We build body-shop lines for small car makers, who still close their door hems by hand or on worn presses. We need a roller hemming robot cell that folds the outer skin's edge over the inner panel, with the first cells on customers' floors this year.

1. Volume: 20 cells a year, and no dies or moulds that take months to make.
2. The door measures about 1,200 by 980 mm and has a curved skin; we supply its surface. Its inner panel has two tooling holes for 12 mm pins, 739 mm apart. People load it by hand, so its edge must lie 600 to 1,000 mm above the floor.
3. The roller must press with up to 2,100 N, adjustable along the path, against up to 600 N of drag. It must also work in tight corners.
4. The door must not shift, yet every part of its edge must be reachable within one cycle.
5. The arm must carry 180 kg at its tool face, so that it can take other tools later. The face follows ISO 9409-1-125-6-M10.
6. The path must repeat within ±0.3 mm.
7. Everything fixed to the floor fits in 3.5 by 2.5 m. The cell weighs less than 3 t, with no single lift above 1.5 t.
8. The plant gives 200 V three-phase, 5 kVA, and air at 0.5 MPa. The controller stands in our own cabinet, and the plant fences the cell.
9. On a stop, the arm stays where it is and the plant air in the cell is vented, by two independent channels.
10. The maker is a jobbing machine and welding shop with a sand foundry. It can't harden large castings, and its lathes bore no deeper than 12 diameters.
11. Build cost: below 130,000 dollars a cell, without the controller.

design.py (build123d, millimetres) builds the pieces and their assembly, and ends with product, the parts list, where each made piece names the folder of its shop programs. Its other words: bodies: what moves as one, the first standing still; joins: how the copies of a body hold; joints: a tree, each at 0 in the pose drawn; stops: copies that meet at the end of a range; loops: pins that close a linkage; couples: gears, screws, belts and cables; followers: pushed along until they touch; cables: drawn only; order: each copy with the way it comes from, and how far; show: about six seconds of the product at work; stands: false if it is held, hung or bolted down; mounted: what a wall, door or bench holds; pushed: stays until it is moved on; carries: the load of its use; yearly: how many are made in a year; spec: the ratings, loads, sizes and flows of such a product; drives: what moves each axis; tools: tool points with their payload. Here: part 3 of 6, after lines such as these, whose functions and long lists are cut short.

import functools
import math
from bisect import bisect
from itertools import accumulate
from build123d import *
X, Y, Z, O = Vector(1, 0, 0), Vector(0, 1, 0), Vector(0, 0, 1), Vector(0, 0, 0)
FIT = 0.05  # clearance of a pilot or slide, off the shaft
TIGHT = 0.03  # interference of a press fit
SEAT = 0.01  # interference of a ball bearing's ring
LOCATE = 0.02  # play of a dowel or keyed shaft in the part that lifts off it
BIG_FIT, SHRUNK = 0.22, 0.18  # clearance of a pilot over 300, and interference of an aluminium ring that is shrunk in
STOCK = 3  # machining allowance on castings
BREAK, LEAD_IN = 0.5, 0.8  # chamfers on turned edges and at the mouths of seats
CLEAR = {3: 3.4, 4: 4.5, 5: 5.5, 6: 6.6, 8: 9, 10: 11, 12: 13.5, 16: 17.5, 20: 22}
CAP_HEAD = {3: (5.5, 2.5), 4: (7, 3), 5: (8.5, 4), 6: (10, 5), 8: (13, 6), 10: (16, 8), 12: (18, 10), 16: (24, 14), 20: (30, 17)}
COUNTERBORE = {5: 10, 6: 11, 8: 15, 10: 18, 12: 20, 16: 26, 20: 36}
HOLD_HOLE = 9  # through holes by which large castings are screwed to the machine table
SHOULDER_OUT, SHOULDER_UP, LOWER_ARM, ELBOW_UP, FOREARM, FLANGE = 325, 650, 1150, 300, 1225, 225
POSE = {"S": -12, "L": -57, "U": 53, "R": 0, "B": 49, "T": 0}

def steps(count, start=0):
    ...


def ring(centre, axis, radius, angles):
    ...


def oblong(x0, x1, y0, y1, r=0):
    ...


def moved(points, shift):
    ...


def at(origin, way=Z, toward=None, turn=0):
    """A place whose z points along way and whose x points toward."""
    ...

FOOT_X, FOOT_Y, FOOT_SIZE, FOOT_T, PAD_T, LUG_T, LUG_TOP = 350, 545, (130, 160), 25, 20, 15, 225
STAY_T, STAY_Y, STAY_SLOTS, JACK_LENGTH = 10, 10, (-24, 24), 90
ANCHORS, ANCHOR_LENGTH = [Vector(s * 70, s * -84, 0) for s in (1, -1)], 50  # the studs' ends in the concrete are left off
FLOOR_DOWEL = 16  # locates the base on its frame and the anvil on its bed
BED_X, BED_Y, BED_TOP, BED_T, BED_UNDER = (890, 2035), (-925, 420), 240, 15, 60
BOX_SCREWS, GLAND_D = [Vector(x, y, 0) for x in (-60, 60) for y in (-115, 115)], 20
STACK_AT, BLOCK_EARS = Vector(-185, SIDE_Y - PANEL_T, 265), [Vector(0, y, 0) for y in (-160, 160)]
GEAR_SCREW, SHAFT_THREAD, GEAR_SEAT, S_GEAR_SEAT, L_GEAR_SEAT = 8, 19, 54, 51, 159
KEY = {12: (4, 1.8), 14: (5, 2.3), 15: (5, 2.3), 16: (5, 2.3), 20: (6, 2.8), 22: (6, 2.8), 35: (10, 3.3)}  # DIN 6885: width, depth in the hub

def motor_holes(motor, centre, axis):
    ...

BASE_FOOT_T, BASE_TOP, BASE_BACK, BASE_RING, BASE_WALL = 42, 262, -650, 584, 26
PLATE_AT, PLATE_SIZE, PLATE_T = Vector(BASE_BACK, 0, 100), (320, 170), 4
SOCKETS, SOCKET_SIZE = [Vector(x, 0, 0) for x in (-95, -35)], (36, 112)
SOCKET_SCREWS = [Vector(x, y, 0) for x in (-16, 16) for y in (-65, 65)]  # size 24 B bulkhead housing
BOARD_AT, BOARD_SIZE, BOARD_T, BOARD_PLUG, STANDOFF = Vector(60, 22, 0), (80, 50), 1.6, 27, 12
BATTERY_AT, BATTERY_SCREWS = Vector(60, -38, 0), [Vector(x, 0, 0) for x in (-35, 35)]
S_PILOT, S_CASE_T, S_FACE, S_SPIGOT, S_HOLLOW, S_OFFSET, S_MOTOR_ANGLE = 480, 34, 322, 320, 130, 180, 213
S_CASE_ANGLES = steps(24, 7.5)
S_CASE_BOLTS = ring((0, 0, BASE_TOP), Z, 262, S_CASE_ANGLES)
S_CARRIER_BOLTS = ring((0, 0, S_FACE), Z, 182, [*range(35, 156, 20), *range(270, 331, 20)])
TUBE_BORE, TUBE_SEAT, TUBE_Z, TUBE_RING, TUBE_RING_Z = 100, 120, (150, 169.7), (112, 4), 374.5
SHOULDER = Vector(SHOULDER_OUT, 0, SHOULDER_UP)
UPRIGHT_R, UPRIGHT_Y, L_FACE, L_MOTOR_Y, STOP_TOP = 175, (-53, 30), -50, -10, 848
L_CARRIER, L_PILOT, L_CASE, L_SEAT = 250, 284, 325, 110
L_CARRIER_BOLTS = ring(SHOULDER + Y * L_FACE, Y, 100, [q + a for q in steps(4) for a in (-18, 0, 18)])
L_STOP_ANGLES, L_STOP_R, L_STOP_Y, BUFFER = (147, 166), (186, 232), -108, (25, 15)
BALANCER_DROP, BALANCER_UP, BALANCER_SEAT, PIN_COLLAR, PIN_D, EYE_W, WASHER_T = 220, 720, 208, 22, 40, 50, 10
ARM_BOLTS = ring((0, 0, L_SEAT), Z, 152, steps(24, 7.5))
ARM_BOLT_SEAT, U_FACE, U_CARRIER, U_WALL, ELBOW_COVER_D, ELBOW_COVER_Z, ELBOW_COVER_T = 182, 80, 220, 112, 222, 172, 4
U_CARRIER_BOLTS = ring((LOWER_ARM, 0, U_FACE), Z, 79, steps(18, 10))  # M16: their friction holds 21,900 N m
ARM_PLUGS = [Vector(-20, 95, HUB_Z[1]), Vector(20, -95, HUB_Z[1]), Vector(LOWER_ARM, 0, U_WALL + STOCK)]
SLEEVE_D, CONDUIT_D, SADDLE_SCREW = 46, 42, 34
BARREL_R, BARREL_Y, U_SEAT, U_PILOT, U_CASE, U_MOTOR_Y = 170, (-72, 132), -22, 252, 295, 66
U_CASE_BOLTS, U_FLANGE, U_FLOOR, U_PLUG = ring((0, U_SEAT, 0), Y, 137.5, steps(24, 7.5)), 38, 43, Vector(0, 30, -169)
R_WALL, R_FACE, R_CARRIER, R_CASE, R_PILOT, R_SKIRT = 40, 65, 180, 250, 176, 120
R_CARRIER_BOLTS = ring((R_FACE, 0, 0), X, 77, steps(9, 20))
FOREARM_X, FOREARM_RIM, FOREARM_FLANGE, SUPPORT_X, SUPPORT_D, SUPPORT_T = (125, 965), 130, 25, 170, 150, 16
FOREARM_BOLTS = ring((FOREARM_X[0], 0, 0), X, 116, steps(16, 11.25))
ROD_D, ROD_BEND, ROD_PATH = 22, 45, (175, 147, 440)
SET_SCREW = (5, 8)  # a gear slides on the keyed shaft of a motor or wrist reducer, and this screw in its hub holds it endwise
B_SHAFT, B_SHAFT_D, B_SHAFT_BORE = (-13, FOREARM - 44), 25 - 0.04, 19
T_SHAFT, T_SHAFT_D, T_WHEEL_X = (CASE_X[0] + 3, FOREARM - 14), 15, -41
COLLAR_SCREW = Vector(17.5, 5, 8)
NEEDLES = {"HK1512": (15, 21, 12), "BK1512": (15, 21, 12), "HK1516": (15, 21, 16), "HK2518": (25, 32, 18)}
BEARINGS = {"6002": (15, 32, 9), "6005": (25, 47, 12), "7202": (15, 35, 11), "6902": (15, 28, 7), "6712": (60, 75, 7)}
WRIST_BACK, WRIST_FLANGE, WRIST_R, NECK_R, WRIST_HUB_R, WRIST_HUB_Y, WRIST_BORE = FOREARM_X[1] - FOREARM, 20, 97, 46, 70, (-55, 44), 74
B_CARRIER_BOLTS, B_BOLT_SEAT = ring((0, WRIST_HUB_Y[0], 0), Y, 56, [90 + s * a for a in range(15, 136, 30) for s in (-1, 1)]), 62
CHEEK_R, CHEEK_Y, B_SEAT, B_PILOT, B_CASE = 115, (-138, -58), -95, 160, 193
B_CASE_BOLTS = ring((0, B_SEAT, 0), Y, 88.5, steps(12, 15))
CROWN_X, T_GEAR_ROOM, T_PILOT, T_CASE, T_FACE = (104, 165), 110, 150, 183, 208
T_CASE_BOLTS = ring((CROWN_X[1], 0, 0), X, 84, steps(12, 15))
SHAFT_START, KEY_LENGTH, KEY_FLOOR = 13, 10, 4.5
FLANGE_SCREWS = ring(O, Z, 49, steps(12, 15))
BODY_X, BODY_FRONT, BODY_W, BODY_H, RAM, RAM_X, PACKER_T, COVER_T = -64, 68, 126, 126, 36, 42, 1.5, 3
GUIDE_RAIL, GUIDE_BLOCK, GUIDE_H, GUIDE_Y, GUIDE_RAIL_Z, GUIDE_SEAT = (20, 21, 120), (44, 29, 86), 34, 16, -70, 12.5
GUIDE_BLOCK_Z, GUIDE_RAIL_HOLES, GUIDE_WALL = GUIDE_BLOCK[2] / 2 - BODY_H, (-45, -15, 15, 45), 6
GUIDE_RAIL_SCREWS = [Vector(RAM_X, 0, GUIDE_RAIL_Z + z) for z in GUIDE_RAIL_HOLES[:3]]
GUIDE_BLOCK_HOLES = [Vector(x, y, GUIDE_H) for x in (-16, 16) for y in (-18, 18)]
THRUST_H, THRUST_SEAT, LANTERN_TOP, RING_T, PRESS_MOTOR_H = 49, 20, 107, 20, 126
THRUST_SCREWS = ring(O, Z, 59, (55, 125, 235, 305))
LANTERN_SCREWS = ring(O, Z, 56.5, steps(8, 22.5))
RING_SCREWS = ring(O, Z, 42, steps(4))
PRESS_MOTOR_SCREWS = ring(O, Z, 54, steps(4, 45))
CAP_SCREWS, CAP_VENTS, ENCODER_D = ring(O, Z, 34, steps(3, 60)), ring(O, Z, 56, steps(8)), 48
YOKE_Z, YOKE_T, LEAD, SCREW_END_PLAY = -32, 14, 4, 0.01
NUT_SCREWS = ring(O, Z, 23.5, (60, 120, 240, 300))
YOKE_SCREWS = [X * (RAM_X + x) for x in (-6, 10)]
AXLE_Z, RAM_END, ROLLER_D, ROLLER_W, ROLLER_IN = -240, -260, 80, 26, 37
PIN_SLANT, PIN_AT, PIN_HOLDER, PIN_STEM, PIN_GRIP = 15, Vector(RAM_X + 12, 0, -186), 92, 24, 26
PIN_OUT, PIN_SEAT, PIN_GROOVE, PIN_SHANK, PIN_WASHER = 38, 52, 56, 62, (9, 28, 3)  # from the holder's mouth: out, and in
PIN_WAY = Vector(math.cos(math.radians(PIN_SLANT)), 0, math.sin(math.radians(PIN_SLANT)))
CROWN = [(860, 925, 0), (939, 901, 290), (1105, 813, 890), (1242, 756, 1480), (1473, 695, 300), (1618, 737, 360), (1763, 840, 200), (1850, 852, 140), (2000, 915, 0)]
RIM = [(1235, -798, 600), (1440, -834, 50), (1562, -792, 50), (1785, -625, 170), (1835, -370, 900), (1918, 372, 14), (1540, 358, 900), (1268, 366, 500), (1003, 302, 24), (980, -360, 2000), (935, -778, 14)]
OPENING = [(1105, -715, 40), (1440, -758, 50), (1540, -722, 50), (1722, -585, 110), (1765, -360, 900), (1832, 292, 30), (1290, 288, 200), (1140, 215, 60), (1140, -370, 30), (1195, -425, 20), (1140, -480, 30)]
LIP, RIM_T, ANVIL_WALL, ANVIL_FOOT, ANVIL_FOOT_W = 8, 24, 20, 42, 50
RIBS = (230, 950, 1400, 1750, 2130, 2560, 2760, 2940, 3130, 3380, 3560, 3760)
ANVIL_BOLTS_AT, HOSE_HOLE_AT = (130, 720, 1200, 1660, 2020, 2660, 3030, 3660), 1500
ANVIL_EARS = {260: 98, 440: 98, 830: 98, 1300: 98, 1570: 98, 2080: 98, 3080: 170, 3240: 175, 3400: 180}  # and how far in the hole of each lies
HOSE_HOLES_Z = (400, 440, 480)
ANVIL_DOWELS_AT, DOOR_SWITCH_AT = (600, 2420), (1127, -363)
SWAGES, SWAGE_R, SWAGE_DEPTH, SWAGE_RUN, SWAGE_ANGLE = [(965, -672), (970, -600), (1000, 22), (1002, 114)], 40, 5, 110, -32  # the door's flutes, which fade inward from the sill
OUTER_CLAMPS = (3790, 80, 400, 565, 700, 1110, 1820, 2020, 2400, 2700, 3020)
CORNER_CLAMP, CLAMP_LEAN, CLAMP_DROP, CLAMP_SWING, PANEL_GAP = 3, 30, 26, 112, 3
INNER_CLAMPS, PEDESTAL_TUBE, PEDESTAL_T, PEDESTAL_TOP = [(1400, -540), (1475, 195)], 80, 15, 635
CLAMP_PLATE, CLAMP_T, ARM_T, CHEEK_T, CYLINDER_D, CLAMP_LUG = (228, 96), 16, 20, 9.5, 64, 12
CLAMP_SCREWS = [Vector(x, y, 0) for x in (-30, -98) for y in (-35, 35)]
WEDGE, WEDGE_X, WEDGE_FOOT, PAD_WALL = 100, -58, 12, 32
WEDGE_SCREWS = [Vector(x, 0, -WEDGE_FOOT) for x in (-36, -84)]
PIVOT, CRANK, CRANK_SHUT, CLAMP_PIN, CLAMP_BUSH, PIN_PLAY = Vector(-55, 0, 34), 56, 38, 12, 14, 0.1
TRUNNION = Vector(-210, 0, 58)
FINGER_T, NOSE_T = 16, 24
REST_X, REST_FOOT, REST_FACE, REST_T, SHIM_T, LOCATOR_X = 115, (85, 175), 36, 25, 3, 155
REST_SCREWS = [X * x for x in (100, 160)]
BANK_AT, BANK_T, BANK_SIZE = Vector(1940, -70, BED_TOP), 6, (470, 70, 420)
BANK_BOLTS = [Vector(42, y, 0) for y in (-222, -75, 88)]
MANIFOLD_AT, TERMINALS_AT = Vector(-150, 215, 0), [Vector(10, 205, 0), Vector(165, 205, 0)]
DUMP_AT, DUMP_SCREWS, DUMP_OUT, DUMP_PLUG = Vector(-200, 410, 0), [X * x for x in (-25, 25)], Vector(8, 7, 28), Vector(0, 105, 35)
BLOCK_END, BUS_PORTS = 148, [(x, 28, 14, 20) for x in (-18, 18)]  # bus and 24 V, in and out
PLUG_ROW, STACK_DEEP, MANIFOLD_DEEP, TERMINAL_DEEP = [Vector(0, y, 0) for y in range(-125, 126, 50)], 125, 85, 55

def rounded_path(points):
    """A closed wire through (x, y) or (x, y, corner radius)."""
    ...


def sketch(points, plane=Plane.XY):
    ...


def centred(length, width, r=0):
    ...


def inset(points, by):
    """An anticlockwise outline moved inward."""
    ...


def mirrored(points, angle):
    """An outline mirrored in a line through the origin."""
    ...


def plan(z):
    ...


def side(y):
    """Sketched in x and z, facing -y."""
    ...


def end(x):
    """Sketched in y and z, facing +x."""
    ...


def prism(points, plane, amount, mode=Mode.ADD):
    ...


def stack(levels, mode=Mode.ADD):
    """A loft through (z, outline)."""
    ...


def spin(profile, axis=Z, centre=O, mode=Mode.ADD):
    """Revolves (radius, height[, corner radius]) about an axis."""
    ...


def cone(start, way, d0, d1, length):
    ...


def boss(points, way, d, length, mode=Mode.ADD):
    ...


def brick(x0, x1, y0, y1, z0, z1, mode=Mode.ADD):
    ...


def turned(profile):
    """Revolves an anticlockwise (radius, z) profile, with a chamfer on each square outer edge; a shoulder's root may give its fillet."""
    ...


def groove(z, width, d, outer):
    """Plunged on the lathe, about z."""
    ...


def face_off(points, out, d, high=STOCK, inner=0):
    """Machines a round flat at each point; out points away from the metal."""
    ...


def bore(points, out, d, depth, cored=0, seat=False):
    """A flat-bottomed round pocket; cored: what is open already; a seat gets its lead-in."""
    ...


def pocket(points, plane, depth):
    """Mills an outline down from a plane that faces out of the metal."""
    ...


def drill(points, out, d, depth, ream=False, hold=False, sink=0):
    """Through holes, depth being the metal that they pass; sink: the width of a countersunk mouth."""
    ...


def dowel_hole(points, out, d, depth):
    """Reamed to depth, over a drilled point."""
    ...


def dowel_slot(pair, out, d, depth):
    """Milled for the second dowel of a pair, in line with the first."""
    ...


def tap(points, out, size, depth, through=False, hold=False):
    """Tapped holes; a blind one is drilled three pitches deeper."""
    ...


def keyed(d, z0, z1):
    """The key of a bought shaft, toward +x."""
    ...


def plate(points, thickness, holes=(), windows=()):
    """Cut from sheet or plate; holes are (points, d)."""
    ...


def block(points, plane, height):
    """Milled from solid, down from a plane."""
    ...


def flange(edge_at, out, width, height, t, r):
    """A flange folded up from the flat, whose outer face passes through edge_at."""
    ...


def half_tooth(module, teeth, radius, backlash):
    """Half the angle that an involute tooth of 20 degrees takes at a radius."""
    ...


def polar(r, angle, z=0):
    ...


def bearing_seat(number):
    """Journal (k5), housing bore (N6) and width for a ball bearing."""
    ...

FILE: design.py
def make_ram():
    h, up, half = RAM / 2, Y.cross(PIN_WAY) * -1, GUIDE_RAIL[0] / 2
    with BuildPart() as p:
        block(oblong(-h, h, RAM_END, YOKE_Z), end(RAM_X + h), RAM)
        for start, stop in ((0, 30), (-PIN_GRIP - 30, -PIN_GRIP)):
            notch = [PIN_AT + PIN_WAY * a + up * b for a, b in ((start, -22), (stop, -22), (stop, 22), (start, 22))]
            pocket([(v.X, v.Z, 5.5) for v in notch], side(-h), RAM + 0.5)
        for s in (1, -1):
            pocket(oblong(-half, half, -80, 80, 8.5), Plane((RAM_X, s * h, GUIDE_RAIL_Z + 10), x_dir=X, z_dir=Y * s), h - GUIDE_Y)
            tap(moved(GUIDE_RAIL_SCREWS, Y * s * GUIDE_Y), Y * s, 5, 9)
        bore([(RAM_X + h, 0, AXLE_Z)], X, 20, RAM + 0.5, seat=True)
        tap(moved(YOKE_SCREWS, Z * YOKE_Z), Z, 8, 17)
        drill([PIN_AT], PIN_WAY, PIN_STEM, PIN_GRIP, ream=True, sink=PIN_STEM + 2)
    return p.part


def make_yoke():
    """Joins the ball nut to the ram."""
    seats = moved(YOKE_SCREWS, Z * YOKE_T)
    with BuildPart() as p:
        block([(-29, -29, 28), (10, -29, 12), (24, -15.5, 12), (62, -15.5, 3), (62, 15.5, 3), (24, 15.5, 12), (10, 29, 12), (-29, 29, 28)], plan(YOKE_T), YOKE_T)
        bore([Z * YOKE_T], Z, 36, YOKE_T + 0.5, seat=True)
        bore(seats, Z, 14, 8.5)
        drill(moved(seats, Z * -8.5), Z, CLEAR[8], YOKE_T - 8.5)
        tap(moved(NUT_SCREWS, Z * YOKE_T), Z, 5, YOKE_T, through=True)
    return p.part


def make_thrust_housing():
    r = bearing_seat("7202")[1] / 2
    with BuildPart() as p:
        turned([(14.5, 0), (70, 0), (70, THRUST_H - 4), (66, THRUST_H), (r, THRUST_H), (r, THRUST_SEAT), (14.5, THRUST_SEAT)])
        bore(moved(THRUST_SCREWS, Z * THRUST_H), Z, 14, 14)
        drill(moved(THRUST_SCREWS, Z * (THRUST_H - 14)), Z, CLEAR[8], THRUST_H - 14)
        tap(moved(LANTERN_SCREWS, Z * THRUST_H), Z, 5, 12)
    return p.part


def make_coupling_housing():
    """Its spigot, faced to suit, holds the thrust bearings down; a key reaches the coupling's clamp screws through its wall."""
    _, outer, wide = BEARINGS["7202"]
    low, r = THRUST_SEAT + 2 * wide, (outer - FIT) / 2
    with BuildPart() as p:
        turned([(14.5, low), (r, low), (r, THRUST_H), (62, THRUST_H), (62, THRUST_H + 12), (52, THRUST_H + 12), (52, LANTERN_TOP), (25, LANTERN_TOP), (25, 56), (14.5, 56)])
        bore(moved(LANTERN_SCREWS, Z * LANTERN_TOP), Z, 17, LANTERN_TOP - THRUST_H - 12)
        drill(moved(LANTERN_SCREWS, Z * (THRUST_H + 12)), Z, CLEAR[5], 12)
        tap(moved(RING_SCREWS, Z * LANTERN_TOP), Z, 6, 14)
        (out,) = ring(O, Z, 1, [120])
        drill([out * 52 + Z.cross(out) * 13 + Z * z for z in (70, 98)], out, 9, 36)
    return p.part


def make_motor_ring():
    spigot = (50 - FIT) / 2
    with BuildPart() as p:
        turned([(22, -3), (spigot, -3), (spigot, 0), (58, 0), (65, 7), (65, RING_T), (30, RING_T), (30, RING_T - 4), (22, RING_T - 4)])
        bore(moved(RING_SCREWS, Z * RING_T), Z, COUNTERBORE[6], 7)
        drill(moved(RING_SCREWS, Z * (RING_T - 7)), Z, CLEAR[6], RING_T - 7)
        tap(moved(PRESS_MOTOR_SCREWS, Z * RING_T), Z, 6, 10)
    return p.part


def make_motor_cap():
    with BuildPart() as p:
        turned([(50, -89), (52, -89), (59, -80), (59, -58), (55, -56), (55, 4), (ENCODER_D / 2 + 1, 4), (ENCODER_D / 2 + 1, 0), (50, 0)])
        bore(moved(CAP_VENTS, Z * 4), Z, 14, 52)
        drill(moved(CAP_SCREWS, Z * 4), Z, CLEAR[4], 4)
    return p.part


def make_roller_axle():
    r, journal, half = (20 + TIGHT) / 2, bearing_seat("6002")[0] / 2, ROLLER_IN + 22
    with BuildPart() as p:
        turned([(0, -half), (journal, -half), (journal, -ROLLER_IN), (r, -ROLLER_IN), (r, ROLLER_IN), (journal, ROLLER_IN), (journal, half), (0, half)])
        for s in (1, -1):
            tap([Z * s * half], Z * s, 6, 14)
    return p.part


def make_roller():
    _, outer, wide = bearing_seat("6002")
    r = outer / 2
    with BuildPart() as p:
        turned([(r, 0), (ROLLER_D / 2 - 2, 0), (ROLLER_D / 2, 2), (ROLLER_D / 2, ROLLER_W - 2), (ROLLER_D / 2 - 2, ROLLER_W), (r, ROLLER_W), (r, wide + 4), (14, wide + 4), (14, wide), (r, wide)])
    return p.part


def make_axle_washer():
    with BuildPart() as p:
        plate(centred(20, 20, 10), 3, [([O], CLEAR[6])])
    return p.part

def make_pin_holder():
    """Its stem passes through the ram, and a screw draws it home."""
    floor, step, tail = PIN_HOLDER - PIN_SHANK, PIN_HOLDER - PIN_SEAT, 0.3 - PIN_GRIP
    r, seat = (PIN_STEM + TIGHT) / 2, NEEDLES["HK1516"][1] / 2
    with BuildPart() as p:
        turned([(0, tail), (r, tail), (r, 0, 1), (15, 0), (15, PIN_HOLDER - 8), (14, PIN_HOLDER), (seat, PIN_HOLDER), (seat, step), (9, step), (9, floor), (0, floor)])
        tap([Z * tail], -Z, 8, 19)
        tap([(0, 15, PIN_HOLDER - PIN_GROOVE)], Y, 5, 6, through=True)
    return p.part


def make_pin_roller():
    """The slim roller for tight corners; it takes the head's 2100 N. Its tail's pip takes the thrust, and a set screw's point in its groove keeps it in."""
    r, tail = NEEDLES["HK1516"][0] / 2, 0.1 - PIN_SHANK
    with BuildPart() as p:
        turned([(0, tail), (2, tail), (3, tail + 1), (r, tail + 1), (r, PIN_OUT), (0, PIN_OUT)])
        groove(-PIN_GROOVE, 4, 12, 2 * r)
    return p.part


# ---------------------------------------------------------------- anvil and clamps

RIM_EDGE = rounded_path(RIM)
OVER_CROWN = [*CROWN, (CROWN[-1][0], 1100), (CROWN[0][0], 1100)]
CROWN_EDGES = [e for e in sketch(OVER_CROWN, Plane.XZ).edges().sort_by(Axis.X) if max((e @ 0).Z, (e @ 1).Z) < 1000]


def crown_height(x):
    edge = next(e for e in CROWN_EDGES if x <= max((e @ 0).X, (e @ 1).X))
    a, b = edge @ 0, edge @ 1
    if edge.geom_type == GeomType.LINE:
        return a.Z + (b.Z - a.Z) * (x - a.X) / (b.X - a.X)
    centre = edge.arc_center
    return centre.Z + math.copysign(math.sqrt(edge.radius**2 - (x - centre.X) ** 2), a.Z - centre.Z)


def on_crown(x, y):
    """A point of the door's skin, and its normal there."""
    return Vector(x, y, crown_height(x)), Vector(crown_height(x - 1) - crown_height(x + 1), 0, 2).normalized()


def swage(x, y):
    """A flute's axis, from outside the rim, with x away from the metal; and its length."""
    run, lead = polar(SWAGE_RUN, math.radians(SWAGE_ANGLE)), 50
    (start, normal), (stop, _) = on_crown(x, y), on_crown(x + run.X, y + run.Y)
    line = stop - start + normal * (SWAGE_DEPTH + 0.5)
    way = line.normalized()
    up = (normal - way * normal.dot(way)).normalized()
    return Plane(start - normal * SWAGE_DEPTH + up * SWAGE_R - way * lead, x_dir=up, z_dir=way), lead + line.length


def above_crown(lift=0):
    return Solid.extrude(sketch(OVER_CROWN, side(-1200)).moved(Pos(0, 0, lift)), Y * 2000)


def on_rim(distance, out=0, z=0):
    """A point beside the rim's edge, and the level way outward there."""
    t = distance % RIM_EDGE.length / RIM_EDGE.length
    way = (RIM_EDGE % t).cross(Z)
    return RIM_EDGE @ t + way * out + Z * z, way


def clamp_place(distance):
    """Each clamp leans out from the normal of the door's skin."""
    spot, way = on_rim(distance)
    skin, normal = on_crown(spot.X, spot.Y)
    along = Z.cross(way)
    out = (along - Z * (along.dot(normal) / normal.Z)).cross(normal).normalized()
    c, s = math.cos(math.radians(CLAMP_LEAN)), math.sin(math.radians(CLAMP_LEAN))
    return at(skin - normal * CLAMP_DROP + out * 8, out * c + normal * s, normal * c - out * s)


ANVIL_BOLTS = [on_rim(d, -52, BED_TOP)[0] for d in ANVIL_BOLTS_AT]
ANVIL_DOWELS = [on_rim(d, -52, BED_TOP)[0] for d in ANVIL_DOWELS_AT]
ANVIL_HOLDS = [on_rim(d, -reach, BED_TOP + ANVIL_FOOT)[0] for d, reach in ANVIL_EARS.items()]
CLAMPS = [clamp_place(d) for d in OUTER_CLAMPS] + [Pos(x, y, PEDESTAL_TOP) for x, y in INNER_CLAMPS]
WEDGES = [c * Rot(0, -CLAMP_LEAN, 0) for c in CLAMPS[: len(OUTER_CLAMPS)]]


@functools.cache
def anvil_body():
    under = BED_TOP + STOCK
    with BuildPart() as lip:
        prism(RIM, plan(600), 400)
        add(above_crown(-RIM_T), mode=Mode.INTERSECT)
    with BuildPart() as p:
        prism(inset(RIM, LIP), plan(under), 760)
        add([cone(b + Z * STOCK, -Z, 48, 46, 2 * STOCK) for b in ANVIL_BOLTS])
        add(lip.part)
        for place in WEDGES:
            prism(oblong(WEDGE_X - WEDGE / 2 - 4, 12, -WEDGE / 2 - 4, WEDGE / 2 + 4, 8), Plane(place * Pos(0, 0, -WEDGE_FOOT)), -110)
        add(above_crown(STOCK), mode=Mode.SUBTRACT)
    return p.part


@functools.cache
def anvil_room():
    with BuildPart() as p:
        prism(inset(RIM, LIP + ANVIL_WALL), plan(BED_TOP + ANVIL_FOOT), 720)
        prism(inset(RIM, LIP + ANVIL_WALL + ANVIL_FOOT_W), plan(BED_TOP + STOCK), ANVIL_FOOT)
        for d, reach in ANVIL_EARS.items():
            spot, way = on_rim(d, 0, BED_TOP)
            prism(oblong(-reach - 20, 0, -20, 20, 16), Plane(spot, x_dir=way, z_dir=Z), ANVIL_FOOT, Mode.SUBTRACT)
        for place in WEDGES:
            prism(oblong(WEDGE_X - 38, WEDGE_X + 30, -36, 36, 10), Plane(place * Pos(0, 0, -WEDGE_FOOT - PAD_WALL)), -50)
            prism(oblong(WEDGE_X - 44, WEDGE_X + 40, -20, 20, 10), Plane(place * Pos(0, 0, -WEDGE_FOOT)), -PAD_WALL, Mode.SUBTRACT)
        for d in RIBS:
            spot, way = on_rim(d, 0, BED_TOP)
            prism(oblong(-66, 0, -11, 11, 6), Plane(spot, x_dir=way, z_dir=Z), 760, Mode.SUBTRACT)
        add(above_crown(-RIM_T), mode=Mode.SUBTRACT)
        prism(OPENING, plan(600), 400)
    return p.part


def make_anvil():
    (hole, way), (switch, normal) = on_rim(HOSE_HOLE_AT, -LIP), on_crown(*DOOR_SWITCH_AT)
    with BuildPart() as p:
        add(anvil_body())
        add(anvil_room(), mode=Mode.SUBTRACT)
        drill(ANVIL_HOLDS, Z, HOLD_HOLE, ANVIL_FOOT - STOCK, hold=True)
        face_off(ANVIL_BOLTS, -Z, 54)
        add(above_crown(), mode=Mode.SUBTRACT)
        add([Solid.make_cylinder(SWAGE_R, length, axis) for axis, length in (swage(*s) for s in SWAGES)], mode=Mode.SUBTRACT)
        drill([switch], normal, 8, RIM_T, ream=True)
        drill([ANVIL_DOWELS[0] + Z * STOCK], -Z, FLOOR_DOWEL + LOCATE, ANVIL_FOOT - STOCK, ream=True)
        dowel_slot(moved(ANVIL_DOWELS, Z * STOCK), -Z, FLOOR_DOWEL, ANVIL_FOOT - STOCK + 1)
        drill(moved(ANVIL_BOLTS, Z * ANVIL_FOOT), Z, CLEAR[12], ANVIL_FOOT)
        drill([hole + way + Z * z for z in HOSE_HOLES_Z], way, 25, ANVIL_WALL + 3)
        for place in WEDGES:
            tap([spot(place, s) for s in WEDGE_SCREWS], way_of(place, Z), 10, 18)
    return p.part


def make_clamp_wedge():
    """Sawn from square bar; leans a clamp out from its pad."""
    lean, x0, x1 = Rot(0, CLAMP_LEAN, 0), WEDGE_X - WEDGE / 2, WEDGE_X + WEDGE / 2
    high = lambda x: -x * math.tan(math.radians(CLAMP_LEAN))
    with BuildPart() as p:
        prism([(x0, -WEDGE_FOOT), (x1, -WEDGE_FOOT), (x1, high(x1)), (x0, high(x0))], side(WEDGE / 2), WEDGE)
        for s in WEDGE_SCREWS:
            bore([(s.X, 0, high(s.X - 10))], Z, COUNTERBORE[10], high(s.X - 10) + WEDGE_FOOT - 10)
        drill(moved(WEDGE_SCREWS, Z * 10), Z, CLEAR[10], 10)
        tap([spot(lean, s) for s in CLAMP_SCREWS], way_of(lean, Z), 8, 17)
    return p.part


def spot(place, point):
    return (place * Pos(Vector(point))).position


def way_of(place, way):
    return spot(place, way) - place.position


def drafted_lug(outline, y, thick):
    """Stands about y, and thins by a degree a side from its foot."""
    (x, foot), high = outline[0], 80
    half = thick / 2 - high * math.tan(math.radians(1.1))
    with BuildPart(mode=Mode.PRIVATE) as p:
        prism(outline, side(y + thick), 2 * thick)
        prism([(y - thick / 2, foot), (y + thick / 2, foot), (y + half, foot + high), (y - half, foot + high)], end(x - 1), 200, Mode.INTERSECT)
    return p.part


@functools.cache
def clamp_casting():
    (length, width), foot = CLAMP_PLATE, CLAMP_T - 1
    with BuildPart() as p:
        stack([(z, oblong(-length + g, -g, -width / 2 + g, width / 2 - g, 6)) for z, g in ((-STOCK, 0), (CLAMP_T, 0.5))])
        add(drafted_lug([(PIVOT.X - 62, foot), (PIVOT.X + 44, foot), (PIVOT.X + 16, PIVOT.Z + 17, 14), (PIVOT.X - 18, PIVOT.Z + 17, 14)], 0, ARM_T + 2 * CHEEK_T + 2))
        for s in (1, -1):
            add(drafted_lug([(-length + 3, foot), (-150, foot), (TRUNNION.X + 14, TRUNNION.Z + 16, 10), (-length + 4.5, TRUNNION.Z + 16, 10)], s * (CYLINDER_D + CLAMP_LUG + 2) / 2, CLAMP_LUG + 1.6))
    return p.part


def make_clamp_body():
    cheek, lug = ARM_T / 2 + CHEEK_T + 0.5, CYLINDER_D / 2 + 1 + CLAMP_LUG
    with BuildPart() as p:
        add(clamp_casting())
        pocket(oblong(-CLAMP_PLATE[0] - 12, 12, -60, 60, 11), Plane(-Z * STOCK, x_dir=X, z_dir=-Z), STOCK)
        pocket(oblong(PIVOT.X - 72, PIVOT.X + 58, -ARM_T / 2 - 0.2, ARM_T / 2 + 0.2, 6.5), plan(PIVOT.Z + 17), PIVOT.Z + 17 - CLAMP_T + 1)
        drill(moved(CLAMP_SCREWS, Z * CLAMP_T), Z, CLEAR[8], CLAMP_T)
        drill([PIVOT - Y * cheek], -Y, CLAMP_PIN - TIGHT, 2 * cheek, ream=True)
        drill([TRUNNION - Y * lug], -Y, CLAMP_BUSH, 2 * lug, ream=True)
    return p.part


def rest_top(k):
    """The door's skin over an inner clamp's rest, from the pedestal's top, and its normal; both as (x, z)."""
    skin, normal = on_crown(INNER_CLAMPS[k][0] + REST_X, 0)
    return Vector(REST_X, skin.Z - PEDESTAL_TOP), Vector(normal.X, normal.Z)


def finger_seat(inner=None):
    """Where the arm carries its finger when shut, from the pivot, and the normal of what it presses on; inner: which of the inner clamps."""
    if inner is None:
        normal = polar(1, math.radians(CLAMP_LEAN))
        skin = normal * CLAMP_DROP - Z.cross(normal) * 30
    else:
        skin, normal = rest_top(inner)
    return skin + normal * (PANEL_GAP + FINGER_T) - Vector(PIVOT.X, PIVOT.Z), normal


KNUCKLE = polar(CRANK, math.radians(CRANK_SHUT))


def clamp_arm(inner, under, over):
    seat, normal = finger_seat(inner)
    out = Z.cross(normal) * 14
    nose = [seat + out, seat - out, seat - out + normal * NOSE_T, seat + out + normal * NOSE_T]
    with BuildPart() as p:
        plate([(-17, -17, 16), *under, *((v.X, v.Y) for v in nose), *over, (54, 49, 10), (32, 49, 10), (24, 17, 6), (-17, 17, 16)], ARM_T)
        drill([Z * ARM_T], Z, CLAMP_BUSH, ARM_T, ream=True)
        drill([KNUCKLE + Z * ARM_T], Z, CLAMP_PIN - TIGHT, ARM_T, ream=True)
        drill([seat + normal * NOSE_T + Z * ARM_T / 2], normal, CLEAR[6], NOSE_T)
    return p.part


def make_clamp_arm():
    return clamp_arm(None, [(16, -17, 20), (52, -9, 30), (90, -9, 10)], [(104, 18, 20)])


def inner_arm(k):
    seat, normal = finger_seat(k)
    under, over = seat + Z.cross(normal) * 30, seat + Z.cross(normal) * 46 + normal * NOSE_T
    return clamp_arm(k, [(20, -17, 20), (112, 8, 20), (under.X, under.Y, 8)], [(over.X, over.Y, 14), (98, 42, 12)])


def make_inner_arm():
    return inner_arm(0)


def make_high_arm():
    return inner_arm(1)


def make_finger():
    with BuildPart() as p:
        block(centred(28, 32, 3), Plane.XY, FINGER_T)
        tap([O], Z, 6, FINGER_T, through=True)
    return p.part


def make_pedestal():
    with BuildPart() as p:
        prism(centred(PEDESTAL_TUBE, PEDESTAL_TUBE, 8), Plane.XY, PEDESTAL_TOP - PEDESTAL_T - BED_TOP)
        prism(centred(PEDESTAL_TUBE - 8, PEDESTAL_TUBE - 8, 4), Plane.XY, PEDESTAL_TOP - PEDESTAL_T - BED_TOP, Mode.SUBTRACT)
    return p.part


def make_pedestal_top():
    with BuildPart() as p:
        plate(oblong(-135, REST_FOOT[1] + 10, -52, 52, 8), PEDESTAL_T, [([X * 45], 16), (REST_SCREWS, CLEAR[8])])
        tap(moved(CLAMP_SCREWS, Z * PEDESTAL_T), Z, 8, PEDESTAL_T, through=True)
    return p.part


def rest_outline(k):
    """Its face lies along the door's skin; the step behind it carries the locating pin."""
    (x0, x1), (skin, normal) = REST_FOOT, rest_top(k)
    low, high = (skin + Z.cross(normal) * s * REST_FACE / 2 for s in (1, -1))
    step = round(high.Y - 3)
    return [(x0, SHIM_T), (x1, SHIM_T), (x1, step, 3), (high.X + 4, step), (high.X, high.Y), (low.X, low.Y), (x0, 30)], step


def rest(k):
    outline, step = rest_outline(k)
    with BuildPart() as p:
        plate(outline, REST_T)
        tap([(s.X, SHIM_T, REST_T / 2) for s in REST_SCREWS], -Y, 8, 15)
        dowel_hole([(LOCATOR_X, step, REST_T / 2)], Y, 8 - TIGHT, 14)
    return p.part


def make_rest():
    return rest(0)


def make_high_rest():
    return rest(1)


def make_rest_shim():
    with BuildPart() as p:
        plate(oblong(*REST_FOOT, -REST_T / 2, REST_T / 2), SHIM_T, [(REST_SCREWS, CLEAR[8])])
    return p.part


def make_valve_stand():
    length, foot, high = BANK_SIZE
    with BuildPart() as p:
        plate(oblong(BANK_T + 8, foot, -length / 2, length / 2), BANK_T, [(BANK_BOLTS, CLEAR[8])])
        flange(O, -X, length, high, BANK_T, 8)
        tap([(BANK_T, u.X + s.X, u.Y + s.Y) for u in (MANIFOLD_AT, *TERMINALS_AT) for s in BLOCK_EARS], X, 6, BANK_T, through=True)
        tap([(BANK_T, DUMP_AT.X + s.X, DUMP_AT.Y) for s in DUMP_SCREWS], X, 6, BANK_T, through=True)
    return p.part


# ---------------------------------------------------------------- bought parts


def hexagon(across_flats):
    return [(v.X, v.Y) for v in ring(O, Z, across_flats / math.sqrt(3), steps(6))]


def octagon(across_flats):
    return [(v.X, v.Y, 4) for v in ring(O, Z, across_flats / 2 / math.cos(math.pi / 8), steps(8, 22.5))]


@functools.cache
def cap_screw(size, length):
    head, key = CAP_HEAD[size]
    with BuildPart() as p:
        spin([(0, -length), (size / 2, -length), (size / 2, 0), (head / 2, 0), (head / 2, size), (0, size)])
        prism(hexagon(key), plan(size), -0.55 * size, Mode.SUBTRACT)
    return p.part


def jack_screw():
    with BuildPart() as p:
        boss([O], -Z, 20, JACK_LENGTH)
        prism(hexagon(30), Plane.XY, 12.5)
    return p.part


def nut(size, flats, high):
    with BuildPart() as p:
        prism(hexagon(flats), Plane.XY, high)
        boss([O], Z, size, high, Mode.SUBTRACT)
    return p.part


def anchor():
    with BuildPart() as p:
        boss([O], Z, 16, ANCHOR_LENGTH)
        boss([Z * PAD_T], Z, 30, 3)
        prism(hexagon(24), plan(PAD_T + 3), 14.8)
    return p.part


def stud(size, length):
    with BuildPart() as p:
        boss([O], -Z, size, length)
    return p.part


SHOULDER_SCREWS = {12: (10, 16, 18, 9, 6), 20: (16, 22, 30, 14, 10)}  # ISO 7379: thread, its length, head, its height, key


def shoulder_screw(d, length):
    """Stands on its shoulder."""
    size, thread, head, high, key = SHOULDER_SCREWS[d]
    with BuildPart() as p:
        spin([(0, -thread), (size / 2, -thread), (size / 2, 0), (pilot(d), 0), (pilot(d), length), (head / 2, length), (head / 2, length + high), (0, length + high)])
        prism(hexagon(key), plan(length + high), -0.55 * high, Mode.SUBTRACT)
    return p.part


def set_screw(size, length):
    """From its point up."""
    with BuildPart() as p:
        boss([O], Z, size, length)
        prism(hexagon(size / 2), plan(length), -0.6 * size, Mode.SUBTRACT)
    return p.part


def dog_screw():
    with BuildPart() as p:
        spin([(0, -8), (1.75, -8), (1.75, -5.5), (2.5, -5.5), (2.5, 0), (0, 0)])
        prism(hexagon(2.5), Plane.XY, -3, Mode.SUBTRACT)
    return p.part


def stop_buffer():
    d, high = BUFFER
    with BuildPart() as p:
        spin([(0, -12), (4, -12), (4, 0), (d / 2, 0), (d / 2, high, 2), (0, high)])
    return p.part


def o_ring(inner, cord):
    with BuildPart() as p:
        Torus((inner + cord) / 2, cord / 2)
    return p.part


def locating_pin(diamond):
    with BuildPart() as p:
        spin([(0, -12), (4, -12), (4, 0), (6, 0), (6, 26, 20), (2, 40), (0, 40)])
        if diamond:
            prism([(-7, 0), (0, -4), (7, 0), (0, 4)], plan(-12), 52, Mode.INTERSECT)
            boss([O], -Z, 8, 12)
    return p.part


def grease_plug(length):
    with BuildPart() as p:
        boss([O], -Z, 10, length)
        prism(hexagon(5), Plane.XY, -3.9, Mode.SUBTRACT)
    return p.part


def dowel(d, length):
    with BuildPart() as p:
        spin([(0, 0), (0.4 * d, 0), (d / 2, 0.1 * d), (d / 2, length - 0.1 * d), (0.4 * d, length), (0, length)])
    return p.part


def sleeve(inner, outer, length):
    with BuildPart() as p:
        spin(oblong(inner / 2, outer / 2, 0, length))
    return p.part


def bush(inner, outer, length):
    """Runs on its shaft, and is pressed into its seat."""
    return sleeve(inner + FIT, outer + TIGHT, length)


def closed_bush(inner, outer, length):
    with BuildPart() as p:
        add(bush(inner, outer, length))
        boss([O], Z, inner + 1, 1.3)
    return p.part


def bearing_ring(number, outer):
    d, big, wide = BEARINGS[number]
    split = d + 0.32 * (big - d)
    return sleeve(split + 0.6, big, wide) if outer else sleeve(d, split, wide)


def shaft_collar():
    with BuildPart() as p:
        spin([(B_SHAFT_D / 2, 0), (15.5, 0), (15.5, 2), (22.5, 2), (22.5, 14), (B_SHAFT_D / 2, 14)])
        brick(0, 23, -0.75, 0.75, 0, 14, Mode.SUBTRACT)
        for way, d, length in ((Y, 9, 20), (-Y, CLEAR[5], 5), (-Y, 5, 20)):
            boss([COLLAR_SCREW], way, d, length, Mode.SUBTRACT)
    return p.part


def shaft_key():
    with BuildPart() as p:
        prism(centred(KEY[T_SHAFT_D][0], KEY_LENGTH), end(KEY_FLOOR), KEY[T_SHAFT_D][0])
    return p.part


def motor_stator(m, straight):
    """AC servo: windings, spring-applied brake and absolute encoder in one case; straight plugs or angled ones."""
    flats, half, cut = m["flange"] - 4, m["flange"] / 2, m["flange"] / 14
    with BuildPart() as p:
        prism([(s * a, s * b) for s in (1, -1) for a, b in ((half, cut - half), (half, half - cut), (half - cut, half), (cut - half, half))], Plane.XY, m["plate"])
        prism(octagon(flats), plan(m["plate"]), m["body"] - m["plate"])
        spin([(0, m["body"]), (m["cap"] / 2, m["body"]), (m["cap"] / 2 - 3, m["length"], 8), (0, m["length"])])
        boss([O], -Z, m["pilot"] - FIT, 4)
        if straight:
            boss([(flats / 2 - 2, 0, m["body"] - 22)], X, 38, 62)
            boss([(m["cap"] / 2 - 6, 0, m["length"] - 32)], X, 26, 70)
        else:
            boss([(42, -22, m["body"] - 2)], Z, 26, 100)
            boss([(0, 0, m["length"] - 2)], Z, 20, 48)
        boss(motor_holes(m, O, Z), Z, CLEAR[m["screw"]], m["plate"], Mode.SUBTRACT)
        spin(rotor_profile(m, 0.3), mode=Mode.SUBTRACT)
    return p.part


def rotor_profile(m, gap):
    """Shaft, magnet rotor, brake disc and encoder disc."""
    r, body, top = m["shaft"] / 2 + gap, m["body"], m["length"]
    rings = [(m["flange"] * 0.26, m["plate"] + 12, body - 48), (m["flange"] * 0.33, body - 30, body - 22), (m["cap"] * 0.3, top - 30, top - 27)]
    return [(0, -m["reach"]), (r, -m["reach"]), *(q for big, z0, z1 in rings for q in ((r, z0 - gap), (big + gap, z0 - gap), (big + gap, z1 + gap), (r, z1 + gap))), (r, top - 20 + gap), (0, top - 20 + gap)]


def motor_rotor(m, tapped=True):
    with BuildPart() as p:
        spin(rotor_profile(m, 0))
        keyed(m["shaft"], -m["reach"] + 2, -17)
        if tapped:
            boss([Z * -m["reach"]], Z, GEAR_SCREW, SHAFT_THREAD, Mode.SUBTRACT)
    return p.part


PRESS_MOTOR = dict(flange=90, plate=8, body=100, length=PRESS_MOTOR_H, cap=80, shaft=14, reach=44)


def press_stator():
    with BuildPart() as p:
        spin([(0, -3), (30 - FIT / 2, -3), (30 - FIT / 2, 0), (62, 0), (62, 8), (48.5, 8), (44, 24), (46, 40), (46, PRESS_MOTOR_H), (0, PRESS_MOTOR_H)])
        boss([(-40, 0, 22)], -X, 20, 40)
        spin([(0, PRESS_MOTOR_H), (ENCODER_D / 2, PRESS_MOTOR_H), (ENCODER_D / 2, PRESS_MOTOR_H + 20, 5), (0, PRESS_MOTOR_H + 20)])
        boss(PRESS_MOTOR_SCREWS, Z, CLEAR[6], 8, Mode.SUBTRACT)
        boss(moved(CAP_SCREWS, Z * PRESS_MOTOR_H), -Z, 4, 10, Mode.SUBTRACT)
        spin(rotor_profile(PRESS_MOTOR, 0.3), mode=Mode.SUBTRACT)
    return p.part


def unit_part(profile, axis=Z, centre=O, holes=(), discs=()):
    """A reducer's case or carrier. holes: (points, way in, d, depth); discs: its spur gears as (radius of their ring, d, from, thick)."""
    with BuildPart() as p:
        spin(profile, axis, centre)
        for radius, d, start, thick in discs:
            boss(ring(Vector(centre) + axis * start, axis, radius, steps(3)), axis, d, thick)
        for points, way, d, depth in holes:
            boss(points, way, d, depth, Mode.SUBTRACT)
    return p.part


def pilot(d):
    return (d - (BIG_FIT if d > 300 else FIT)) / 2


def s_case():
    """With a rib between each two of its screws."""
    seat = BASE_TOP + S_CASE_T
    return unit_part([(205.3, 156), (pilot(S_PILOT) - 4, 156), (pilot(S_PILOT) - 4, 205), (pilot(S_PILOT), 212), (pilot(S_PILOT), BASE_TOP), (285, BASE_TOP), (285, 312), (205.3, 312), (205.3, 260), (215.3, 260), (215.3, 200), (205.3, 200)],
                     holes=[(S_CASE_BOLTS, Z, CLEAR[12], S_CASE_T), (ring(Z * seat, Z, 270, S_CASE_ANGLES), Z, 44, 16)])


def s_carrier():
    r, (low, ledge) = TUBE_SEAT / 2, TUBE_Z
    return unit_part([(r, low), (205, low), (205, 200.3), (215, 200.3), (215, 259.7), (205, 259.7), (205, S_FACE), (pilot(S_SPIGOT), S_FACE), (pilot(S_SPIGOT), S_FACE + 4), (80.3, S_FACE + 4), (80.3, 190.3), (90.3, 190.3), (90.3, ledge), (r, ledge)],
                     holes=[(S_CARRIER_BOLTS, -Z, 12, 30)])


def s_centre_gear():
    return unit_part([(S_HOLLOW / 2, 170), (90, 170), (90, 190), (80, 190), (80, 330), (144, 330), (144, 354), (S_HOLLOW / 2, 354)])


def l_case():
    return unit_part([(125.3, 62), (L_CASE / 2, 62), (L_CASE / 2, L_SEAT), (pilot(L_PILOT), L_SEAT), (pilot(L_PILOT), 122), (135, 124), (135, 150), (123, 153), (123, 179), (118, 184), (0, 184), (0, 181), (118.5, 181), (120.5, 172), (120.5, 150.3), (125.3, 148), (125.3, 120), (131.3, 120), (131.3, 80), (125.3, 80)], holes=[(ARM_BOLTS, -Z, 12, 34), (ARM_PLUGS[:2], -Z, 30, 20)])


def l_carrier():
    r = pilot(L_CARRIER)
    return unit_part([(27, -L_FACE), (r, -L_FACE), (r, 80.3), (131, 80.3), (131, 119.7), (r, 119.7), (r, 147), (120, 149), (120, 168), (27, 168)], -Y, SHOULDER, [(L_CARRIER_BOLTS, -Y, 16, 32)], [(68, 100, 167, 13)])


def u_case():
    back = U_SEAT - U_FLANGE
    return unit_part([(110.3, back), (U_CASE / 2, back), (U_CASE / 2, U_SEAT), (pilot(U_PILOT), U_SEAT), (pilot(U_PILOT), -10), (119, -8), (119, 34), (116, 39), (26.5, 39), (26.5, 36.5), (115, 36.5), (115, 22), (110.3, 20), (110.3, -10), (115.3, -10), (115.3, -45), (110.3, -45)], Y,
                     holes=[(U_CASE_BOLTS, -Y, CLEAR[12], U_FLANGE), (ring(Y * 39, Y, 80, steps(3, 60)), -Y, 40, 3)])


def u_carrier():
    r = pilot(U_CARRIER)
    return unit_part([(27, -24), (r, -24), (r, 10.3), (115, 10.3), (115, 44.7), (r, 44.7), (r, U_FACE), (27, U_FACE)], Z, X * LOWER_ARM, [(U_CARRIER_BOLTS, -Z, 16, 28)], [(70, 88, -36, 13)])


def r_case():
    x0 = FOREARM_X[0]
    return unit_part([(75.3, 84), (R_CASE / 2, 84), (R_CASE / 2, x0), (pilot(R_PILOT), x0), (pilot(R_PILOT), 167), (24, 167), (24, 164.3), (75.3, 164.3), (75.3, 118), (102.3, 118), (102.3, 92), (75.3, 92)], X, holes=[(FOREARM_BOLTS, -X, 8, 24)])


def r_carrier():
    return unit_part([(30, 28), (45, 28), (45, R_FACE), (pilot(R_CARRIER), R_FACE), (pilot(R_CARRIER), 83), (75, 83), (75, 92.3), (102, 92.3), (102, 117.7), (75, 117.7), (75, 164), (36.3, 164), (36.3, 149.7), (30, 149.7)], X, holes=[(R_CARRIER_BOLTS, X, 10, 17)])


def r_centre_gear():
    return unit_part([(22, 15), (63, 15), (63, 26), (29.7, 26), (29.7, 150), (36, 150), (36, 164), (22, 164)], X)


def b_case():
    return unit_part([(70.3, 70), (pilot(B_PILOT), 70), (pilot(B_PILOT), -B_SEAT), (B_CASE / 2, -B_SEAT), (B_CASE / 2, 123), (76, 123), (76, 139), (0, 139), (0, 135.3), (70.3, 135.3), (70.3, 110), (74.3, 110), (74.3, 85), (70.3, 85)], -Y,
                     holes=[(B_CASE_BOLTS, -Y, CLEAR[8], 28), ([spot(Rot(0, -POSE["B"], 0), b - Y * 80) for b in B_CARRIER_BOLTS], -Y, 20, 5)])


def b_carrier():
    face, r = -WRIST_HUB_Y[0], pilot(WRIST_BORE)
    return unit_part([(20, face - 4), (r, face - 4), (r, face), (70, face), (70, 85.3), (74, 85.3), (74, 109.7), (70, 109.7), (70, 135), (15.3, 135), (15.3, 114.7), (10.3, 114.7), (10.3, face), (20, face)], -Y,
                     holes=[(B_CARRIER_BOLTS, -Y, CLEAR[12], 80), (moved(B_CARRIER_BOLTS, Y * -B_BOLT_SEAT), -Y, 19, 80 - B_BOLT_SEAT)])


def t_case():
    x1 = CROWN_X[1]
    return unit_part([(60.3, 140), (66, 140), (66, 156), (pilot(T_PILOT), 156), (pilot(T_PILOT), x1), (T_CASE / 2, x1), (T_CASE / 2, x1 + 24), (75, x1 + 24), (75, 203), (60.3, 203), (60.3, 185), (65.3, 185), (65.3, 162), (60.3, 162)], X, holes=[(T_CASE_BOLTS, X, CLEAR[8], 24)])


def t_carrier():
    t = FLANGE - T_FACE
    z = lambda x: x - FLANGE
    return unit_part([(8.3, z(139)), (60, z(139)), (60, z(162.3)), (65, z(162.3)), (65, z(184.7)), (60, z(184.7)), (60, -t), (25, -t), (25, -t - 5), (0, -t - 5), (0, z(190.3)), (13.3, z(190.3)), (13.3, z(169.7)), (8.3, z(169.7))],
                     holes=[(moved(FLANGE_SCREWS, Z * -t), -Z, 8, 18)])


def input_gear(motor, hub, stem, stop, seat=GEAR_SEAT):
    """A reducer's input gear, slid on a motor's shaft and out to stop; stem: its (radius, from where) beyond the hub; seat: of its screw."""
    d, start, tip = motor["shaft"], 6, -motor["reach"]
    r = (d + LOCATE) / 2
    with BuildPart() as p:
        spin([(0, -stop), (stem[0], -stop), (stem[0], -stem[1]), (hub, -stem[1]), (hub, -start), (r + LEAD_IN, -start), (r, -start - LEAD_IN), (r, tip), (0, tip)])
        boss([Z * tip], -Z, CLEAR[GEAR_SCREW], seat + tip, Mode.SUBTRACT)
        if stop > seat:
            boss([Z * -seat], -Z, COUNTERBORE[GEAR_SCREW], stop - seat, Mode.SUBTRACT)
        brick(0, d / 2 + KEY[d][1], -KEY[d][0] / 2, KEY[d][0] / 2, tip, -start, Mode.SUBTRACT)
    return p.part

def input_shaft(d, start, collar, keys):
    with BuildPart() as p:
        spin([(0, start), (d / 2, start), (d / 2, collar), (d / 2 + 5, collar), (d / 2 + 5, collar + 20), (0, collar + 20)])
        keyed(d, *keys)
    return p.part


def mitre_gear(module, teeth, face, back, d, hub, length=0, pin=None, nose=0, seat=0, screw=None):
    """A stock mitre gear about its cone's apex, with a tooth on +x; its bore finished for a press fit, and keyed or with a pin hole (d, z).
    nose: the end of its hub that bears on an inner ring; seat: a bearing's bore, from its face to its back; screw: where a set screw meets the bore, which then slides."""
    r, q = module * teeth / 2, math.sqrt(0.5)
    slant, virtual = r / q, teeth / q
    small = 1 - face / slant
    flank = [(r * math.tan(math.pi / 4 + math.atan(h * module / slant)), half_tooth(module, virtual, slant + h * module, 0.06 * module) / q) for h in (-1.25, 0, 1.05)]
    star = [polar(radius, math.radians(a) + s * half) for a in steps(teeth) for s in (-1, 1) for radius, half in flank[::-s]]
    cone_at = lambda f, h: ((r + h * module * q) * f, (r - h * module * q) * f)
    with BuildPart() as p:
        add(Solid.make_loft([Wire.make_polygon([v * f + Z * r * f for v in star]) for f in (0.5, (back + length + 1) / r)], True))
        low, heel = cone_at(small, -1.6), cone_at(1, -1.6)
        tail = [(hub / 2, back + length - 0.5), (nose / 2, back + length - 0.5)] if nose else []
        spin([(0, low[1]), low, cone_at(small, 1), cone_at(1, 1), heel, (heel[0], back - 0.5), (hub / 2, back - 0.5), *tail, ((nose or hub) / 2, back + length), (0, back + length)], mode=Mode.INTERSECT)
        if screw is None:
            boss([O], Z, d - (TIGHT if d > T_SHAFT_D else SEAT), back + length, Mode.SUBTRACT)
        else:
            boss([O], Z, d + LOCATE, back + length, Mode.SUBTRACT)
            boss([Z * screw.Z], Y, SET_SCREW[0], hub, Mode.SUBTRACT)
        if seat:
            boss([O], Z, seat, back, Mode.SUBTRACT)
        if pin:
            boss([(-40, 0, pin[1])], X, pin[0], 80, Mode.SUBTRACT)
        else:
            brick(0, d / 2 + KEY[d][1], -KEY[d][0] / 2, KEY[d][0] / 2, 0, back + length, Mode.SUBTRACT)
    return p.part


def gas_cylinder():
    with BuildPart() as p:
        spin([(0, 34), (32, 34), (32, 70), (46, 74), (46, 92), (44, 92), (44, 452), (47, 452), (47, 478), (33.1, 478), (33.1, 110), (0, 110)])
        boss([Y * -EYE_W / 2], Y, 84, EYE_W)
        brick(-30, 30, -EYE_W / 2, EYE_W / 2, 0, 40)
        boss([Y * -EYE_W / 2], Y, PIN_D, EYE_W, Mode.SUBTRACT)
    return p.part


def gas_rod():
    with BuildPart() as p:
        spin([(0, 60), (33, 60), (33, 590), (0, 590)])
        boss([Y * -EYE_W / 2], Y, 104, EYE_W)
        brick(-44, 44, -EYE_W / 2, EYE_W / 2, 0, 84)
        brick(-44, 44, -42, 42, 84, 112)
        boss([Y * -EYE_W / 2], Y, PIN_D, EYE_W, Mode.SUBTRACT)
    return p.part


def ball_screw():
    """Its thrust bearings slide on (g6), and the lock nut clamps them against the shoulder."""
    journal = (BEARINGS["7202"][0] - SCREW_END_PLAY) / 2
    with BuildPart() as p:
        spin([(0, -100), (10, -100), (10, THRUST_SEAT), (journal, THRUST_SEAT), (journal, 42), (7.5, 42), (7.5, 54), (6, 54), (6, 78), (0, 78)])
        brick(0, 7.2, -2, 2, 62, 76)
    return p.part


def ball_nut():
    with BuildPart() as p:
        spin([(10.1, -36), (pilot(36), -36), (pilot(36), 0), (29, 0), (29, 10), (10.1, 10)])
        boss(NUT_SCREWS, Z, CLEAR[5], 10, Mode.SUBTRACT)
    return p.part


def coupling():
    with BuildPart() as p:
        spin([(6, 60), (20, 60), (20, 76), (17, 76), (17, 86), (20, 86), (20, 112), (7, 112), (7, 81), (6, 81)])
        for d, z0, z1 in ((12, 60, 81), (14, 81, 112)):
            brick(0, d / 2 + KEY[d][1], -KEY[d][0] / 2, KEY[d][0] / 2, z0, z1, Mode.SUBTRACT)
    return p.part


def saddle(d):
    """A hose clamp along y."""
    with BuildPart() as p:
        prism(centred(2 * SADDLE_SCREW + 18, 30, 4), Plane.XY, 5)
        boss([(0, -15, d / 2 + 5)], Y, d + 9, 30)
        boss([(0, -15, d / 2 + 5)], Y, d + 1, 30, Mode.SUBTRACT)
        boss([X * s * SADDLE_SCREW for s in (-1, 1)], Z, CLEAR[6], 5, Mode.SUBTRACT)
    return p.part


def conduit_holder():
    with BuildPart() as p:
        prism(oblong(-30, 22, -26, 26, 6), plan(-20), 52)
        boss([(0, -52, 22)], Y, 16, 104)
        boss([Z * 30], Z, 26, 48)
        boss([(-17, 0, 102)], X, CONDUIT_D + 20, 34)
        boss([(-17, 0, 102)], X, CONDUIT_D + 2, 34, Mode.SUBTRACT)
        boss([X * -30], X, ROD_D, 40, Mode.SUBTRACT)
    return p.part


def cable_gland():
    """M20, under the junction box."""
    with BuildPart() as p:
        prism(hexagon(24), Plane.XY, 5)
        spin([(0, -9), (GLAND_D / 2, -9), (GLAND_D / 2, 5), (11.5, 5), (11.5, 18, 3), (0, 18)])
        boss([Z * -9], Z, 15, 27, Mode.SUBTRACT)
    return p.part


def gland_nut():
    with BuildPart() as p:
        prism(hexagon(26), Plane.XY, 5)
        boss([O], Z, GLAND_D, 5, Mode.SUBTRACT)
    return p.part


def clinch_nut():
    with BuildPart() as p:
        spin([(1.5, -0.9), (2.1, -0.9), (2.1, 0), (3.15, 0), (3.15, 1.5), (1.5, 1.5)])
    return p.part


def ring_terminal():
    with BuildPart() as p:
        prism(oblong(-4.5, 12, -4.5, 4.5, 3), Plane.XY, 2)
        boss([O], Z, CLEAR[4], 2, Mode.SUBTRACT)
    return p.part


def tube_fitting():
    with BuildPart() as p:
        prism(hexagon(13), plan(0.5), 6)
        spin([(0, -8), (5, -8), (5, 0.5), (6, 0.5), (6, 16), (0, 16)])
        boss([Z * -8], Z, 6, 24, Mode.SUBTRACT)
    return p.part


def rail_section(gap):
    w, h = GUIDE_RAIL[0] / 2 + gap, GUIDE_RAIL[1] + gap
    half = [(w, 0, 0), (w, 8, 0), (w - 3, 11, 0), (w - 3, 13, 0), (w, 16, 0), (w, h, 0)]
    return half + mirrored(half, 90)


def guide_rail():
    with BuildPart() as p:
        prism(rail_section(-FIT / 2), side(GUIDE_RAIL[2] / 2), GUIDE_RAIL[2])
        boss([Y * y for y in GUIDE_RAIL_HOLES], Z, 6, GUIDE_SEAT, Mode.SUBTRACT)
        boss([(0, y, GUIDE_SEAT) for y in GUIDE_RAIL_HOLES], Z, 9.5, GUIDE_RAIL[1], Mode.SUBTRACT)
    return p.part


def guide_block():
    wide, high, length = GUIDE_BLOCK
    with BuildPart() as p:
        prism(oblong(-wide / 2, wide / 2, GUIDE_H - high, GUIDE_H, 2), side(length / 2), length)
        prism(rail_section(0.01), side(length / 2), length, Mode.SUBTRACT)
        boss(GUIDE_BLOCK_HOLES, -Z, 5, 8, Mode.SUBTRACT)
    return p.part


def grease_union():
    with BuildPart() as p:
        boss([O], -Z, 12, 12)
        prism(hexagon(24), plan(0.5), 16)
        spin([(0, -1), (6, -1), (6, 1), (9, 1), (9, 34), (14, 34), (14, 62), (8, 62), (8, 74), (0, 74)])
    return p.part


def heavy_socket():
    with BuildPart() as p:
        prism(centred(46, 146, 5), Plane.XY, 4)
        prism(centred(44, 116, 5), plan(4), 28)
        prism(centred(SOCKET_SIZE[0] - 1, SOCKET_SIZE[1] - 1, 3), Plane.XY, -22)
        prism(centred(36, 106, 3), plan(32), -18, Mode.SUBTRACT)
        boss(SOCKET_SCREWS, Z, CLEAR[4], 4, Mode.SUBTRACT)
    return p.part


def standoff():
    with BuildPart() as p:
        prism(hexagon(5.5), Plane.XY, STANDOFF)
        boss([O], -Z, 3, PLATE_T)
        boss([Z * STANDOFF], -Z, 3, 7, Mode.SUBTRACT)
    return p.part


def battery_pack():
    with BuildPart() as p:
        prism(centred(80, 32, 3), Plane.XY, 2)
        prism(centred(56, 32, 3), plan(2), 16)
        boss(BATTERY_SCREWS, Z, CLEAR[3], 2, Mode.SUBTRACT)
    return p.part


def terminal_rail():
    with BuildPart() as p:
        prism(centred(140, 250, 4), Plane.XY, 2)
        for x in (-30, 30):
            for y in range(-90, 91, 20):
                brick(x - 22, x + 22, y - 9.5, y + 9.5, 2, 44)
        boss(BOX_SCREWS, Z, CLEAR[6], 2, Mode.SUBTRACT)
    return p.part


def station_block(width, depth, step, lane, ports):
    """A manifold or distributor: a base with ears, a module at each station, and ports (x, z, d, length) on its upper end."""
    with BuildPart() as p:
        prism(centred(width, 2 * BLOCK_EARS[1].Y + 22, 4), Plane.XY, 8)
        prism(centred(width, 2 * BLOCK_END, 3), plan(8), depth - 8 - step)
        for s in PLUG_ROW:
            prism(oblong(-lane, lane, s.Y - 22, s.Y + 22, 3), plan(depth - step), step)
        for x, z, d, length in ports:
            boss([(x, BLOCK_END, z)], Y, d, length)
        boss(BLOCK_EARS, Z, CLEAR[6], 8, Mode.SUBTRACT)
        boss(moved(PLUG_ROW, Z * depth), -Z, 12, 10, Mode.SUBTRACT)
    return p.part
